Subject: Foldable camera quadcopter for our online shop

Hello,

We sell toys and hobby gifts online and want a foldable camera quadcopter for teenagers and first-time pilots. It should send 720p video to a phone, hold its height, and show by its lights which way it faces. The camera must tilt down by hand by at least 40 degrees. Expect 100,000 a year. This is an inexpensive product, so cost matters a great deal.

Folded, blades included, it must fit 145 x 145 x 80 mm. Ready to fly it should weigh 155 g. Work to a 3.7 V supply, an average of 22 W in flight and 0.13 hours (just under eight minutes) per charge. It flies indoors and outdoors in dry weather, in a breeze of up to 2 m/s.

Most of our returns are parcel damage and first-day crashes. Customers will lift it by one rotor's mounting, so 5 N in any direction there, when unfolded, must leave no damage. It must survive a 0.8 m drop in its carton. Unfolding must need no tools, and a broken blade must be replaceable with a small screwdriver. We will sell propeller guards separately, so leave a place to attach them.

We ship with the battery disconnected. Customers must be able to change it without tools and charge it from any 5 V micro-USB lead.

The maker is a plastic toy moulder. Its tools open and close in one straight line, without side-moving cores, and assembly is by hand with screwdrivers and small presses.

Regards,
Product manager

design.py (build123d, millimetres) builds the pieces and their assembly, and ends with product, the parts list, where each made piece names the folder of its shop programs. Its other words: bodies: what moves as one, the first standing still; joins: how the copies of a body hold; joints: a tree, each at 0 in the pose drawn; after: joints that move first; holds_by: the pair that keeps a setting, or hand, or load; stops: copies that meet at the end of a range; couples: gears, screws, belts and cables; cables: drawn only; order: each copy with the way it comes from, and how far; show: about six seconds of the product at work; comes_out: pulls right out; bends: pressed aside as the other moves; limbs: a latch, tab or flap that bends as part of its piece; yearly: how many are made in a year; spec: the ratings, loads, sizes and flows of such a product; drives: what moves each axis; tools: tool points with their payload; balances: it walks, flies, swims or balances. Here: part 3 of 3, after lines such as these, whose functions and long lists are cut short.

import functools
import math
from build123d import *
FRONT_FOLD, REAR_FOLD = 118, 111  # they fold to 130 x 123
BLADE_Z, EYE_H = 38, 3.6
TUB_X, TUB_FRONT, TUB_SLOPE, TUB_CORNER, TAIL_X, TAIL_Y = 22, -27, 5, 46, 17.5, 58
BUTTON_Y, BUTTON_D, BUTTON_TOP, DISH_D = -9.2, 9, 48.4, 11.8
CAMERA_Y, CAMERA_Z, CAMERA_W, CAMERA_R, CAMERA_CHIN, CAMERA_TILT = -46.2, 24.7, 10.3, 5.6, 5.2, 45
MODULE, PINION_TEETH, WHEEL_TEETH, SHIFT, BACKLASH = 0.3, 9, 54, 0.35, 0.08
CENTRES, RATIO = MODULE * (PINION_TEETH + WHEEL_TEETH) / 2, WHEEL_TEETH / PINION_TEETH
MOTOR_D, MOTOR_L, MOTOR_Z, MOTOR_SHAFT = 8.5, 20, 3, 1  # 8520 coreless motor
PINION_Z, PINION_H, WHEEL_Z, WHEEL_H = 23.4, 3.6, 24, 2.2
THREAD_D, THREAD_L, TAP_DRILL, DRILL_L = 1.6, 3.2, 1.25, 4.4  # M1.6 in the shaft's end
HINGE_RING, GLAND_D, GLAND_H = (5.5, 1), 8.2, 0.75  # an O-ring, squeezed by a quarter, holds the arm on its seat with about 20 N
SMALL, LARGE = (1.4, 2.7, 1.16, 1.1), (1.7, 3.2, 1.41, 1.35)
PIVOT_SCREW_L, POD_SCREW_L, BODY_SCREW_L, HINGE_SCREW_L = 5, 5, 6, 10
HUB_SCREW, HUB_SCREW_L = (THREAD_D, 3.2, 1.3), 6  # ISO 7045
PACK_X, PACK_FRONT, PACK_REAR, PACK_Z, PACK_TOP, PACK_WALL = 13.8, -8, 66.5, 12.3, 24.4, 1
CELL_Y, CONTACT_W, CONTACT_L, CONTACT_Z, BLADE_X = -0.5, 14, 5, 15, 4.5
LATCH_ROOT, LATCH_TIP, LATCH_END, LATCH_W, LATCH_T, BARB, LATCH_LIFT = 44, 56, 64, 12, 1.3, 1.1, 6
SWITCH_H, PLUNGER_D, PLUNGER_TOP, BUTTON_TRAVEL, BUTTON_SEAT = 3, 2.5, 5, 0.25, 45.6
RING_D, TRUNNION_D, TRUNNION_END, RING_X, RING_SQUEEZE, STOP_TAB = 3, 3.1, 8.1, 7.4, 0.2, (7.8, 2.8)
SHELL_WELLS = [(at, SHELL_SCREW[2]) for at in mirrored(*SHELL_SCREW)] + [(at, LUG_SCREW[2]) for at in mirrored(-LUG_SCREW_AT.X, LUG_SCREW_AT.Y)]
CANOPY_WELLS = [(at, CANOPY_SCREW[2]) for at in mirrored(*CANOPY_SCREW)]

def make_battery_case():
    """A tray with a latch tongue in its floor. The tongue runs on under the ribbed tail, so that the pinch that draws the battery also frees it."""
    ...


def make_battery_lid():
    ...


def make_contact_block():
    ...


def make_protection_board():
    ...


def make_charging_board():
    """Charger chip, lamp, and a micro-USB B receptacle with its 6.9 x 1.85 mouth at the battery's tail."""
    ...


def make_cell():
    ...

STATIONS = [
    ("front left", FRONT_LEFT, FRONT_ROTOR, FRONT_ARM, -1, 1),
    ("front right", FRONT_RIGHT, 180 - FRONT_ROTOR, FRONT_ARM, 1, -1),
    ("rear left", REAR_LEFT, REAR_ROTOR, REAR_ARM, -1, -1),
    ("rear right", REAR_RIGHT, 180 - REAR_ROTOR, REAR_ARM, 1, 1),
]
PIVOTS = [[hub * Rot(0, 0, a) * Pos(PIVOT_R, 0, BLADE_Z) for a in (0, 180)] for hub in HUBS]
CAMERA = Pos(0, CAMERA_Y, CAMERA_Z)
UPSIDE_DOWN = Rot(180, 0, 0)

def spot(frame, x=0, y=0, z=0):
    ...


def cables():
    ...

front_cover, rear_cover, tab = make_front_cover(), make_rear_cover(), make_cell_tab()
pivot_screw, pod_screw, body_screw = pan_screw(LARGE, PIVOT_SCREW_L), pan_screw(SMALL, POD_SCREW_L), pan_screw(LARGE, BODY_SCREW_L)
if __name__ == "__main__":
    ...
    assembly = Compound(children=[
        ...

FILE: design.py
        *[Pos(*at, seat) * UPSIDE_DOWN * body_screw for at, seat in CANOPY_WELLS + SHELL_WELLS],  # Shell screw
        Pos() * make_battery_case(),  # Battery case-1
        Pos() * make_battery_lid(),  # Battery lid-1
        Pos() * make_cell(),  # Cell-1
        *[Pos(x, 0, 0) * tab for x in (-BLADE_X, BLADE_X)],  # Cell tab
        Pos() * make_protection_board(),  # Protection board-1
        Pos() * make_contact_block(),  # Contact block-1
        Pos() * make_charging_board(),  # Charging board-1
    ])

UP, DOWN, BACK = [0, 0, 1], [0, 0, -1], [0, 1, 0]
BLACK, BLADE_FOLD = "#26282b plastic", 90
MOTOR_CW = "coreless brushed motor 8520, clockwise, red and blue leads, 3.7 V, 2.3 A at 36000 rpm, 0.58 ohm"
MOTOR_CCW = "coreless brushed motor 8520, anticlockwise, white and black leads, 3.7 V, 2.3 A at 36000 rpm, 0.58 ohm"


def copies(name, first, last):
    return [f"{name}-{k}" for k in range(first, last + 1)]


def put(names, way=None, travel=30):
    return {"put": names if isinstance(names, list) else [names], **({"from": way, "travel": travel} if way else {})}


def made(name, material="ABS", finish=BLACK, **more):
    return {name: {"folder": name.lower().replace(" ", "_"), "material": material, "finish": finish, **more}}


def bought(name, what, finish, grams, **more):
    return {name: {"bought": what, "finish": finish, "grams": grams, **more}}


bodies, joints, joins, couples, drives, stops, bends, arm_steps, rotor_steps = {"frame": []}, [], [], [], [], [], [], [], []
FOLDS = {"front left": -FRONT_FOLD, "front right": FRONT_FOLD, "rear left": REAR_FOLD, "rear right": -REAR_FOLD}
folded = lambda which: {f"{k} fold": v for k, v in FOLDS.items() if k.startswith(which)}
# For folding, each hub is turned square to its arm and both blades are laid along it: inward at the front, outward at the rear.
PARKED = {}
for name, frame, angle, *_ in STATIONS:
    square = frame.orientation.Z + (90 if name.startswith("front") else -90)
    PARKED |= {f"{name} rotor": round((square - angle + 180) % 360 - 180, 1), f"{name} blade 1": -BLADE_FOLD, f"{name} blade 2": BLADE_FOLD}
STOW = 159  # then the rear blades are swung in over the body

for n, (name, frame, _, length, side, turn) in enumerate(STATIONS, 1):
    front = n < 3
    arm, cover = f"{name.split()[0].title()} arm {name.split()[1]}-1", f"Front cover-{n}" if front else f"Rear cover-{n - 2}"
    blades = copies("Blade CCW" if turn > 0 else "Blade CW", *((1, 2) if front else (3, 4)))
    can, armature = (f"Motor {part} {'CW' if turn > 0 else 'CCW'}-{1 if front else 2}" for part in ("can", "rotor"))  # the mesh turns the rotor the other way
    lower_bush, upper_bush = copies("Bush", 2 * n - 1, 2 * n)
    pod_screws, hub_screws = copies("Pod screw", 2 * n - 1, 2 * n), [f"Hub screw-{n}", *copies("Pivot screw", 2 * n - 1, 2 * n)]
    lid_screws = copies("Cover screw", 2 * n - 1, 2 * n)
    lamp = [f"Diffuser-{n}", f"Pod LED-{n}"] if front else []
    bodies[f"{name} arm"] = [arm, cover, f"Pod cap-{n}", can, lower_bush, upper_bush, *pod_screws, *lid_screws, *lamp]
    bodies[f"{name} motor"] = [armature, f"Pinion-{n}"]
    bodies[f"{name} rotor"] = [f"Rotor shaft-{n}", f"Main gear-{n}", f"Hub-{n}", f"Clamp plate-{n}", *hub_screws]
    # The front arms fold first, and the rear ones under them.
    first = PARKED | ({} if front else folded("front"))
    joints += [
        {"name": f"{name} fold", "type": "hinge", "on": "frame", "moves": f"{name} arm", "at": spot(frame, length, 0, 5), "axis": UP, "range": sorted([0, FOLDS[name]]), "after": first, "holds_by": [f"Detent-{n}", arm]},
        {"name": f"{name} rotor", "type": "hinge", "on": f"{name} arm", "moves": f"{name} rotor", "at": spot(frame, 0, 0, WHEEL_Z), "axis": UP},
        {"name": f"{name} motor", "type": "hinge", "on": f"{name} arm", "moves": f"{name} motor", "at": spot(frame, CENTRES, 0, MOTOR_Z + MOTOR_L / 2), "axis": UP},
    ]
    for k, blade in enumerate(blades, 1):
        bodies[f"{name} blade {k}"] = [blade]
        joints.append({"name": f"{name} blade {k}", "type": "hinge", "on": f"{name} rotor", "moves": f"{name} blade {k}", "at": spot(PIVOTS[n - 1][k - 1], z=EYE_H / 2), "axis": UP, "range": [-BLADE_FOLD, BLADE_FOLD], "holds_by": "load"})
    stops += [{"joint": f"{name} fold", "at": at, "between": [arm, "Lower shell-1"]} for at in (0, FOLDS[name])]
    bends.append([f"Detent-{n}", arm])
    couples.append({"follows": f"{name} motor", "drive": f"{name} rotor", "ratio": -RATIO, "between": [f"Pinion-{n}", f"Main gear-{n}"]})
    # The motor gives 0.9 mN m at 1.5 A and 1.4 at 2.3 A; times 6, less a tenth in the mesh. Hover takes 4,550 rpm, 4.2 mN m and 1.3 A.
    # After the drop in cell, leads and MOSFET, a rotor reaches 5,400 rpm and 0.6 N on a cell at 3.7 V, and 5,900 rpm and 0.7 N on a full one.
    drives.append({"joint": f"{name} rotor", "by": [can, armature], "rated": 0.0049, "peak": 0.0075, "speed": 32400})
    pressed = [(can, arm), (lower_bush, arm), (upper_bush, arm), (f"Pinion-{n}", armature), (f"Main gear-{n}", f"Rotor shaft-{n}"), (f"Hub-{n}", f"Rotor shaft-{n}"), (f"Detent-{n}", "Lower shell-1"), (f"Hinge ring-{n}", "Lower shell-1")]
    joins += [[*both, "press"] for both in pressed] + ([[*lamp, "glue"]] if front else [])
    arm_steps += [
        {"group": f"motor {n}", "steps": [put([can, armature]), put(f"Pinion-{n}", UP, 8)]},
        *([{"group": f"pod lamp {n}", "steps": [put(lamp[0]), put(lamp[1], DOWN, 12)]}] if front else []),
        {"group": f"arm {n}", "steps": [
            put(arm), put(upper_bush, UP, 10), put(lower_bush, DOWN), put(f"Rotor shaft-{n}", DOWN, 56),
            *([put(f"@pod lamp {n}", UP)] if front else []),  # its plug drops through the empty hatch
            put(f"Main gear-{n}", UP, 20), put(f"Pod cap-{n}", UP), put(pod_screws, DOWN, 45), put(f"@motor {n}", DOWN, 45), put(cover, DOWN, 25), put(lid_screws, DOWN, 25),
        ]},
    ]
    rotor_steps += [put(f"Hub-{n}", UP, 12), put(blades, UP, 20), put(f"Clamp plate-{n}", UP, 10), put(hub_screws, UP, 10)]

sockets = [*copies("Motor socket", 1, 4), *copies("Lamp socket", 1, 4), "Video socket-1"]
plugs = [name.replace("socket", "plug") for name in sockets]
bodies |= {
    "camera": ["Camera housing-1", "Camera back-1", "Camera module-1", *copies("Friction ring", 1, 2)],
    "button": ["Power button-1", "Switch plunger-1"],
    "battery": ["Battery case-1", "Battery lid-1", "Cell-1", *copies("Cell tab", 1, 2), "Protection board-1", "Contact block-1", "Charging board-1"],
}
spin = lambda turns: {f"{name} rotor": PARKED[f"{name} rotor"] + 360 * turns * turn for name, *_, turn in STATIONS}

product = {
    "name": "Folding camera quadcopter",
    "yearly": 100000,
    "pieces": {
        **made("Lower shell"), **made("Upper shell"), **made("Canopy", finish="#f4661e plastic"), **made("Nose panel"), **made("Power button"),
        **made("Tail lens", "PC", "#ff7a3c plastic"), **made("Headlight lens", "PC", "clear"), **made("Diffuser", "PC", "white plastic"),
        **made("Front arm left"), **made("Front arm right"), **made("Rear arm left"), **made("Rear arm right"),
        **made("Front cover"), **made("Rear cover"), **made("Pod cap"), **made("Detent", "acetal (POM)", flexible=True),
        **made("Main gear", "acetal (POM)"), **made("Rotor shaft", "stainless steel 304", "stainless steel 304"), **made("Hub"), **made("Clamp plate"),
        **made("Blade CCW", "PP", "#38393b plastic"), **made("Blade CW", "PP", "#38393b plastic"),
        **made("Camera housing"), **made("Camera back"), **made("Battery case"), **made("Battery lid"),
        **made("Flight board", "FR4", "green plastic"), **made("Barometer foam", "foam", "black foam"), **made("Foam lid", "foam", "black foam"),
        **bought("Motor can CW", MOTOR_CW, "steel", 5.6), **bought("Motor rotor CW", MOTOR_CW, "steel", 0.13),
        **bought("Motor can CCW", MOTOR_CCW, "steel", 5.6), **bought("Motor rotor CCW", MOTOR_CCW, "steel", 0.13),
        **bought("Pinion", f"acetal pinion, {PINION_TEETH} teeth, module {MODULE}, profile shift +{SHIFT}, 3.5 outside, for a 1 mm shaft", "white plastic", 0.03, material="acetal (POM)"),
        **bought("Bush", "sintered bronze bush 3 x 5 x 3, filled with PAO oil for plastic housings", "bronze", 0.25, material="sintered bronze"),
        **bought("Camera module", "720p camera module 8 x 8 with lens and flat cable, 2.8 V", "black glass", 0.6),
        **bought("Video board", "Wi-Fi video module 720p, 3.7 V 1.3 W", "green plastic", 3),
        **bought("Cell", "lithium polymer cell 902545, 3.7 V 800 mAh 25C", "aluminium", 19.5),
        **bought("Cell tab", "nickel battery tab 4 x 0.2", "steel", 0.04),
        **bought("Protection board", "1S battery protection board 15 A with thermistor", "green plastic", 0.6),
        **bought("Charging board", "1S lithium charger module TP4056, micro-USB 5 V, 0.4 A (3 kilohm setting resistor), with thermistor input and lamp", "green plastic", 1.1),
        **bought("Contact block", "blade battery connector, 2-pole 15 A, receptacle", "black plastic", 0.9),
        **bought("Power socket", "blade battery connector, 2-pole 15 A, board header", "black plastic", 1.3),
        **bought("Switch base", "tact switch PTS647 4.5 x 4.5 x 5, 50 mA", "black plastic", 0.1),
        **bought("Switch plunger", "tact switch PTS647 4.5 x 4.5 x 5, 50 mA", "black plastic", 0.03),
        **bought("Barometer", "barometric pressure sensor BMP280", "steel", 0.01),
        **bought("Motor socket", "JST EH header B2B-EH-A, 3 A", "white plastic", 0.2),
        **bought("Motor plug", "JST EH plug EHR-2, 3 A", "white plastic", 0.15),
        **bought("Lamp socket", "PicoBlade header 53047-0210, 1 A", "white plastic", 0.06),
        **bought("Lamp plug", "PicoBlade plug 51021-0200, 1 A", "white plastic", 0.04),
        **bought("Video socket", "PicoBlade header 53047-0310, 1 A", "white plastic", 0.08),
        **bought("Video plug", "PicoBlade plug 51021-0300, 1 A", "white plastic", 0.05),
        "Headlight LED": {"bought": "LED 3", "finish": "white plastic"},
        "Pod LED": {"bought": "LED 3", "finish": "white plastic"},
        "Tail LED": {"bought": "LED 3", "finish": "red plastic"},
        "Friction ring": {"bought": f"ORING {RING_D}x1"},
        "Hinge ring": {"bought": f"ORING {HINGE_RING[0]}x{HINGE_RING[1]}"},  # fitted with silicone grease
        "Hinge screw": {"bought": f"TAPPING {LARGE[0]}x{HINGE_SCREW_L}"},
        "Hub screw": {"bought": f"ISO7045 M{THREAD_D}x{HUB_SCREW_L}", "finish": "zinc steel"},  # bought with a locking patch on its thread
        "Pivot screw": {"bought": f"TAPPING {LARGE[0]}x{PIVOT_SCREW_L}", "finish": "zinc steel"},
        "Cover screw": {"bought": f"TAPPING {SMALL[0]}x{POD_SCREW_L}"},
        "Pod screw": {"bought": f"TAPPING {SMALL[0]}x{POD_SCREW_L}"},
        "Board screw": {"bought": f"TAPPING {LARGE[0]}x{BODY_SCREW_L}"},
        "Shell screw": {"bought": f"TAPPING {LARGE[0]}x{BODY_SCREW_L}"},
    },
    "bodies": bodies,
    "joins": [
        *joins,
        *([f"Headlight LED-{k}", f"Headlight lens-{k}", "glue"] for k in (1, 2)),
        *([f"Headlight lens-{k}", "Nose panel-1", "glue"] for k in (1, 2)),
        *([f"Friction ring-{k}", "Camera housing-1", "press"] for k in (1, 2)),
        ["Tail lens-1", "Upper shell-1", "glue"], ["Power button-1", "Switch plunger-1", "rests"],
        ["Camera back-1", "Camera housing-1", "glue"], ["Barometer foam-1", "Flight board-1", "glue"], ["Foam lid-1", "Barometer foam-1", "glue"],
        *([name, "Flight board-1", "solder"] for name in [*sockets, "Power socket-1", "Switch base-1", "Barometer-1", "Tail LED-1"]),
        *([plug, socket, "press"] for plug, socket in zip(plugs, sockets)),  # held by their contacts and friction locks
        ["Battery lid-1", "Battery case-1", "weld"], ["Cell-1", "Battery case-1", "glue"],  # an ultrasonic weld, and double-sided tape
        *([tab, "Cell-1", "weld"] for tab in copies("Cell tab", 1, 2)),  # the cell is bought with its tabs sealed in
        *([name, "Protection board-1", "solder"] for name in [*copies("Cell tab", 1, 2), "Contact block-1"]),
    ],
    "joints": [
        *joints,
        {"name": "camera tilt", "type": "hinge", "on": "frame", "moves": "camera", "at": spot(CAMERA), "axis": [1, 0, 0], "range": [0, CAMERA_TILT], "holds_by": ["Friction ring-1", "Lower shell-1"]},
        {"name": "button", "type": "slide", "on": "frame", "moves": "button", "at": [0, BUTTON_Y, BUTTON_SEAT], "axis": DOWN, "range": [0, BUTTON_TRAVEL], "holds_by": ["Switch plunger-1", "Switch base-1"]},
        {"name": "battery", "type": "slide", "on": "frame", "moves": "battery", "at": [0, PACK_REAR / 2, (PACK_Z + PACK_TOP) / 2], "axis": BACK, "range": [0, TAIL_Y - PACK_FRONT + 2], "comes_out": True, "after": {"battery latch": LATCH_LIFT}},
    ],
    "limbs": [{"name": "battery latch", "of": "Battery case-1", "box": [[-LATCH_W / 2 - 0.5, LATCH_ROOT + 0.5, PACK_Z - 1.5], [LATCH_W / 2 + 0.5, LATCH_END + 0.5, PACK_Z + 1.5]], "at": [0, LATCH_ROOT + 0.5, PACK_Z + 0.5], "axis": [1, 0, 0], "range": [0, LATCH_LIFT]}],
    "stops": [
        *stops,
        {"joint": "camera tilt", "at": 0, "between": ["Camera back-1", "Lower shell-1"]},
        {"joint": "camera tilt", "at": CAMERA_TILT, "between": ["Camera back-1", "Canopy-1"]},
        {"joint": "button", "at": BUTTON_TRAVEL, "between": ["Switch plunger-1", "Switch base-1"]},
        {"joint": "battery", "at": 0, "between": ["Battery case-1", "Lower shell-1"]},
    ],
    "couples": couples,
    "bends": bends,
    "drives": drives,
    "tools": [{"on": "Camera module-1", "at": spot(CAMERA, y=-CAMERA_R - 0.9), "payload_kg": 0}],
    "balances": True,

    # Rails:
    #   VBAT, 3.7 V, 5 A in hover, 9.5 A at full throttle, 12.5 A with all motors at their limit: cell, protection board (15 A), contact block, power socket, the flight board's planes.
    #   VSW, 3.7 V, 0.5 A: from VBAT through Q5, which the button turns on and the controller holds; feeds lamps, video board and regulator.
    #   3V0, 3.0 V, 50 mA: regulator U1; feeds controller U2, receiver U3, inertial sensor U4 and barometer U5, all on the board.
    #   Charging, 5 V, 0.4 A (3 kilohm setting resistor), at least 2 hours: any micro-USB lead into the battery's tail; the charging board feeds the cell through the protection board and reads its thermistor, three wires.
    # Motors, 2.3 A running: low-side MOSFETs Q1 to Q4 (over 10 A) with flywheel diodes, 3 A plugs J2 to J5, two 28 AWG wires each round the hinge.
    #   A blocked motor would draw 6.3 A. The controller reads a 10 milliohm shunt under each MOSFET, holds each motor to 3 A, and stops all four when one stays there for 0.3 s.
    #   Clockwise motors (red on plus) go front left and rear right, anticlockwise ones (white on plus) in the other two arms.
    # Five LEDs, 12 mA each: MOSFET Q7 and a resistor each; plugs J6 to J9 with two wires each, and the tail's D7 on the board.
    # Video board, 0.35 A: plug J10, three wires (supply, serial data, ground); it feeds the camera by the flat cable.
    # Stop: on the button or the remote's stop the controller ends its pulses; once it lets go of VSW, pull-downs keep the motors off.
    # Only taking out the battery isolates them. The protection board cuts off a short or an empty cell. There are no brakes or encoders.
    "cables": cables(),
    "order": [
        *arm_steps,
        {"group": "camera", "steps": [put("Camera housing-1"), put("Camera module-1", BACK, 15), put("Camera back-1", BACK, 10), put("Friction ring-1", [-1, 0, 0], 5), put("Friction ring-2", [1, 0, 0], 5)]},
        {"group": "nose", "steps": [put("Nose panel-1"), put(copies("Headlight lens", 1, 2), BACK, 15), put(copies("Headlight LED", 1, 2), BACK, 15)]},
        {"group": "board", "steps": [put("Flight board-1"), put([*sockets, "Barometer-1", "Tail LED-1"], UP, 10), put(["Switch base-1", "Switch plunger-1"], UP, 10), put("Power socket-1", DOWN, 10), put("Barometer foam-1", UP, 10), put("Foam lid-1", UP, 10)]},
        {"group": "top", "steps": [put("Upper shell-1"), put("Tail lens-1", DOWN)]},
        {"group": "cell", "steps": [put("Cell-1"), put(copies("Cell tab", 1, 2), [0, -1, 0], 10), put("Protection board-1", [0, -1, 0], 10), put("Contact block-1", [0, -1, 0], 10)]},
        {"group": "battery", "steps": [put("Battery case-1"), put("@cell", UP, 20), put("Charging board-1", UP, 10), put("Battery lid-1", UP, 10)]},
        put("Lower shell-1"), put("@camera", UP), put("@nose", UP), put("Video board-1", UP), put(copies("Board screw", 5, 6), UP),
        *(put(f"@arm {n}", UP, 45) for n in (3, 4, 1, 2)), put(copies("Hinge ring", 1, 4), UP), put(copies("Detent", 1, 4), UP),  # each O-ring grips its post and keeps the arm on
        put("@board", UP), put(copies("Board screw", 1, 4), UP), put(plugs, UP, 15), put("Power button-1", UP, 15),
        put("Canopy-1", UP), put("@top", UP, 35), put([*copies("Hinge screw", 1, 4), *copies("Shell screw", 1, 6)], DOWN, 45),
        *rotor_steps,
        put("@battery", BACK, 80),
    ],
    "show": [
        {"move": {"button": BUTTON_TRAVEL}, "seconds": 0.2},
        {"move": {"button": 0}, "light": True, "seconds": 0.2},
        {"move": {**spin(3), "camera tilt": CAMERA_TILT}, "seconds": 1.8, "steady": True},
        {"move": {**spin(4), "camera tilt": 0}, "seconds": 1},
        {"move": {k: v for k, v in PARKED.items() if "blade" in k}, "seconds": 0.6},
        {"move": folded("front"), "seconds": 0.9},
        {"move": folded("rear"), "seconds": 0.9},
        {"move": {"rear left rotor": spin(4)["rear left rotor"] + STOW}, "seconds": 0.4},
        {"move": {"rear right rotor": spin(4)["rear right rotor"] - STOW}, "seconds": 0.4},
        {"move": {"battery latch": LATCH_LIFT}, "seconds": 0.1},
        {"move": {"battery": 30}, "seconds": 0.4},
    ],
    "spec": {"grams": 155, "volts": 3.7, "watts": 22, "run_hours": 0.13},
}
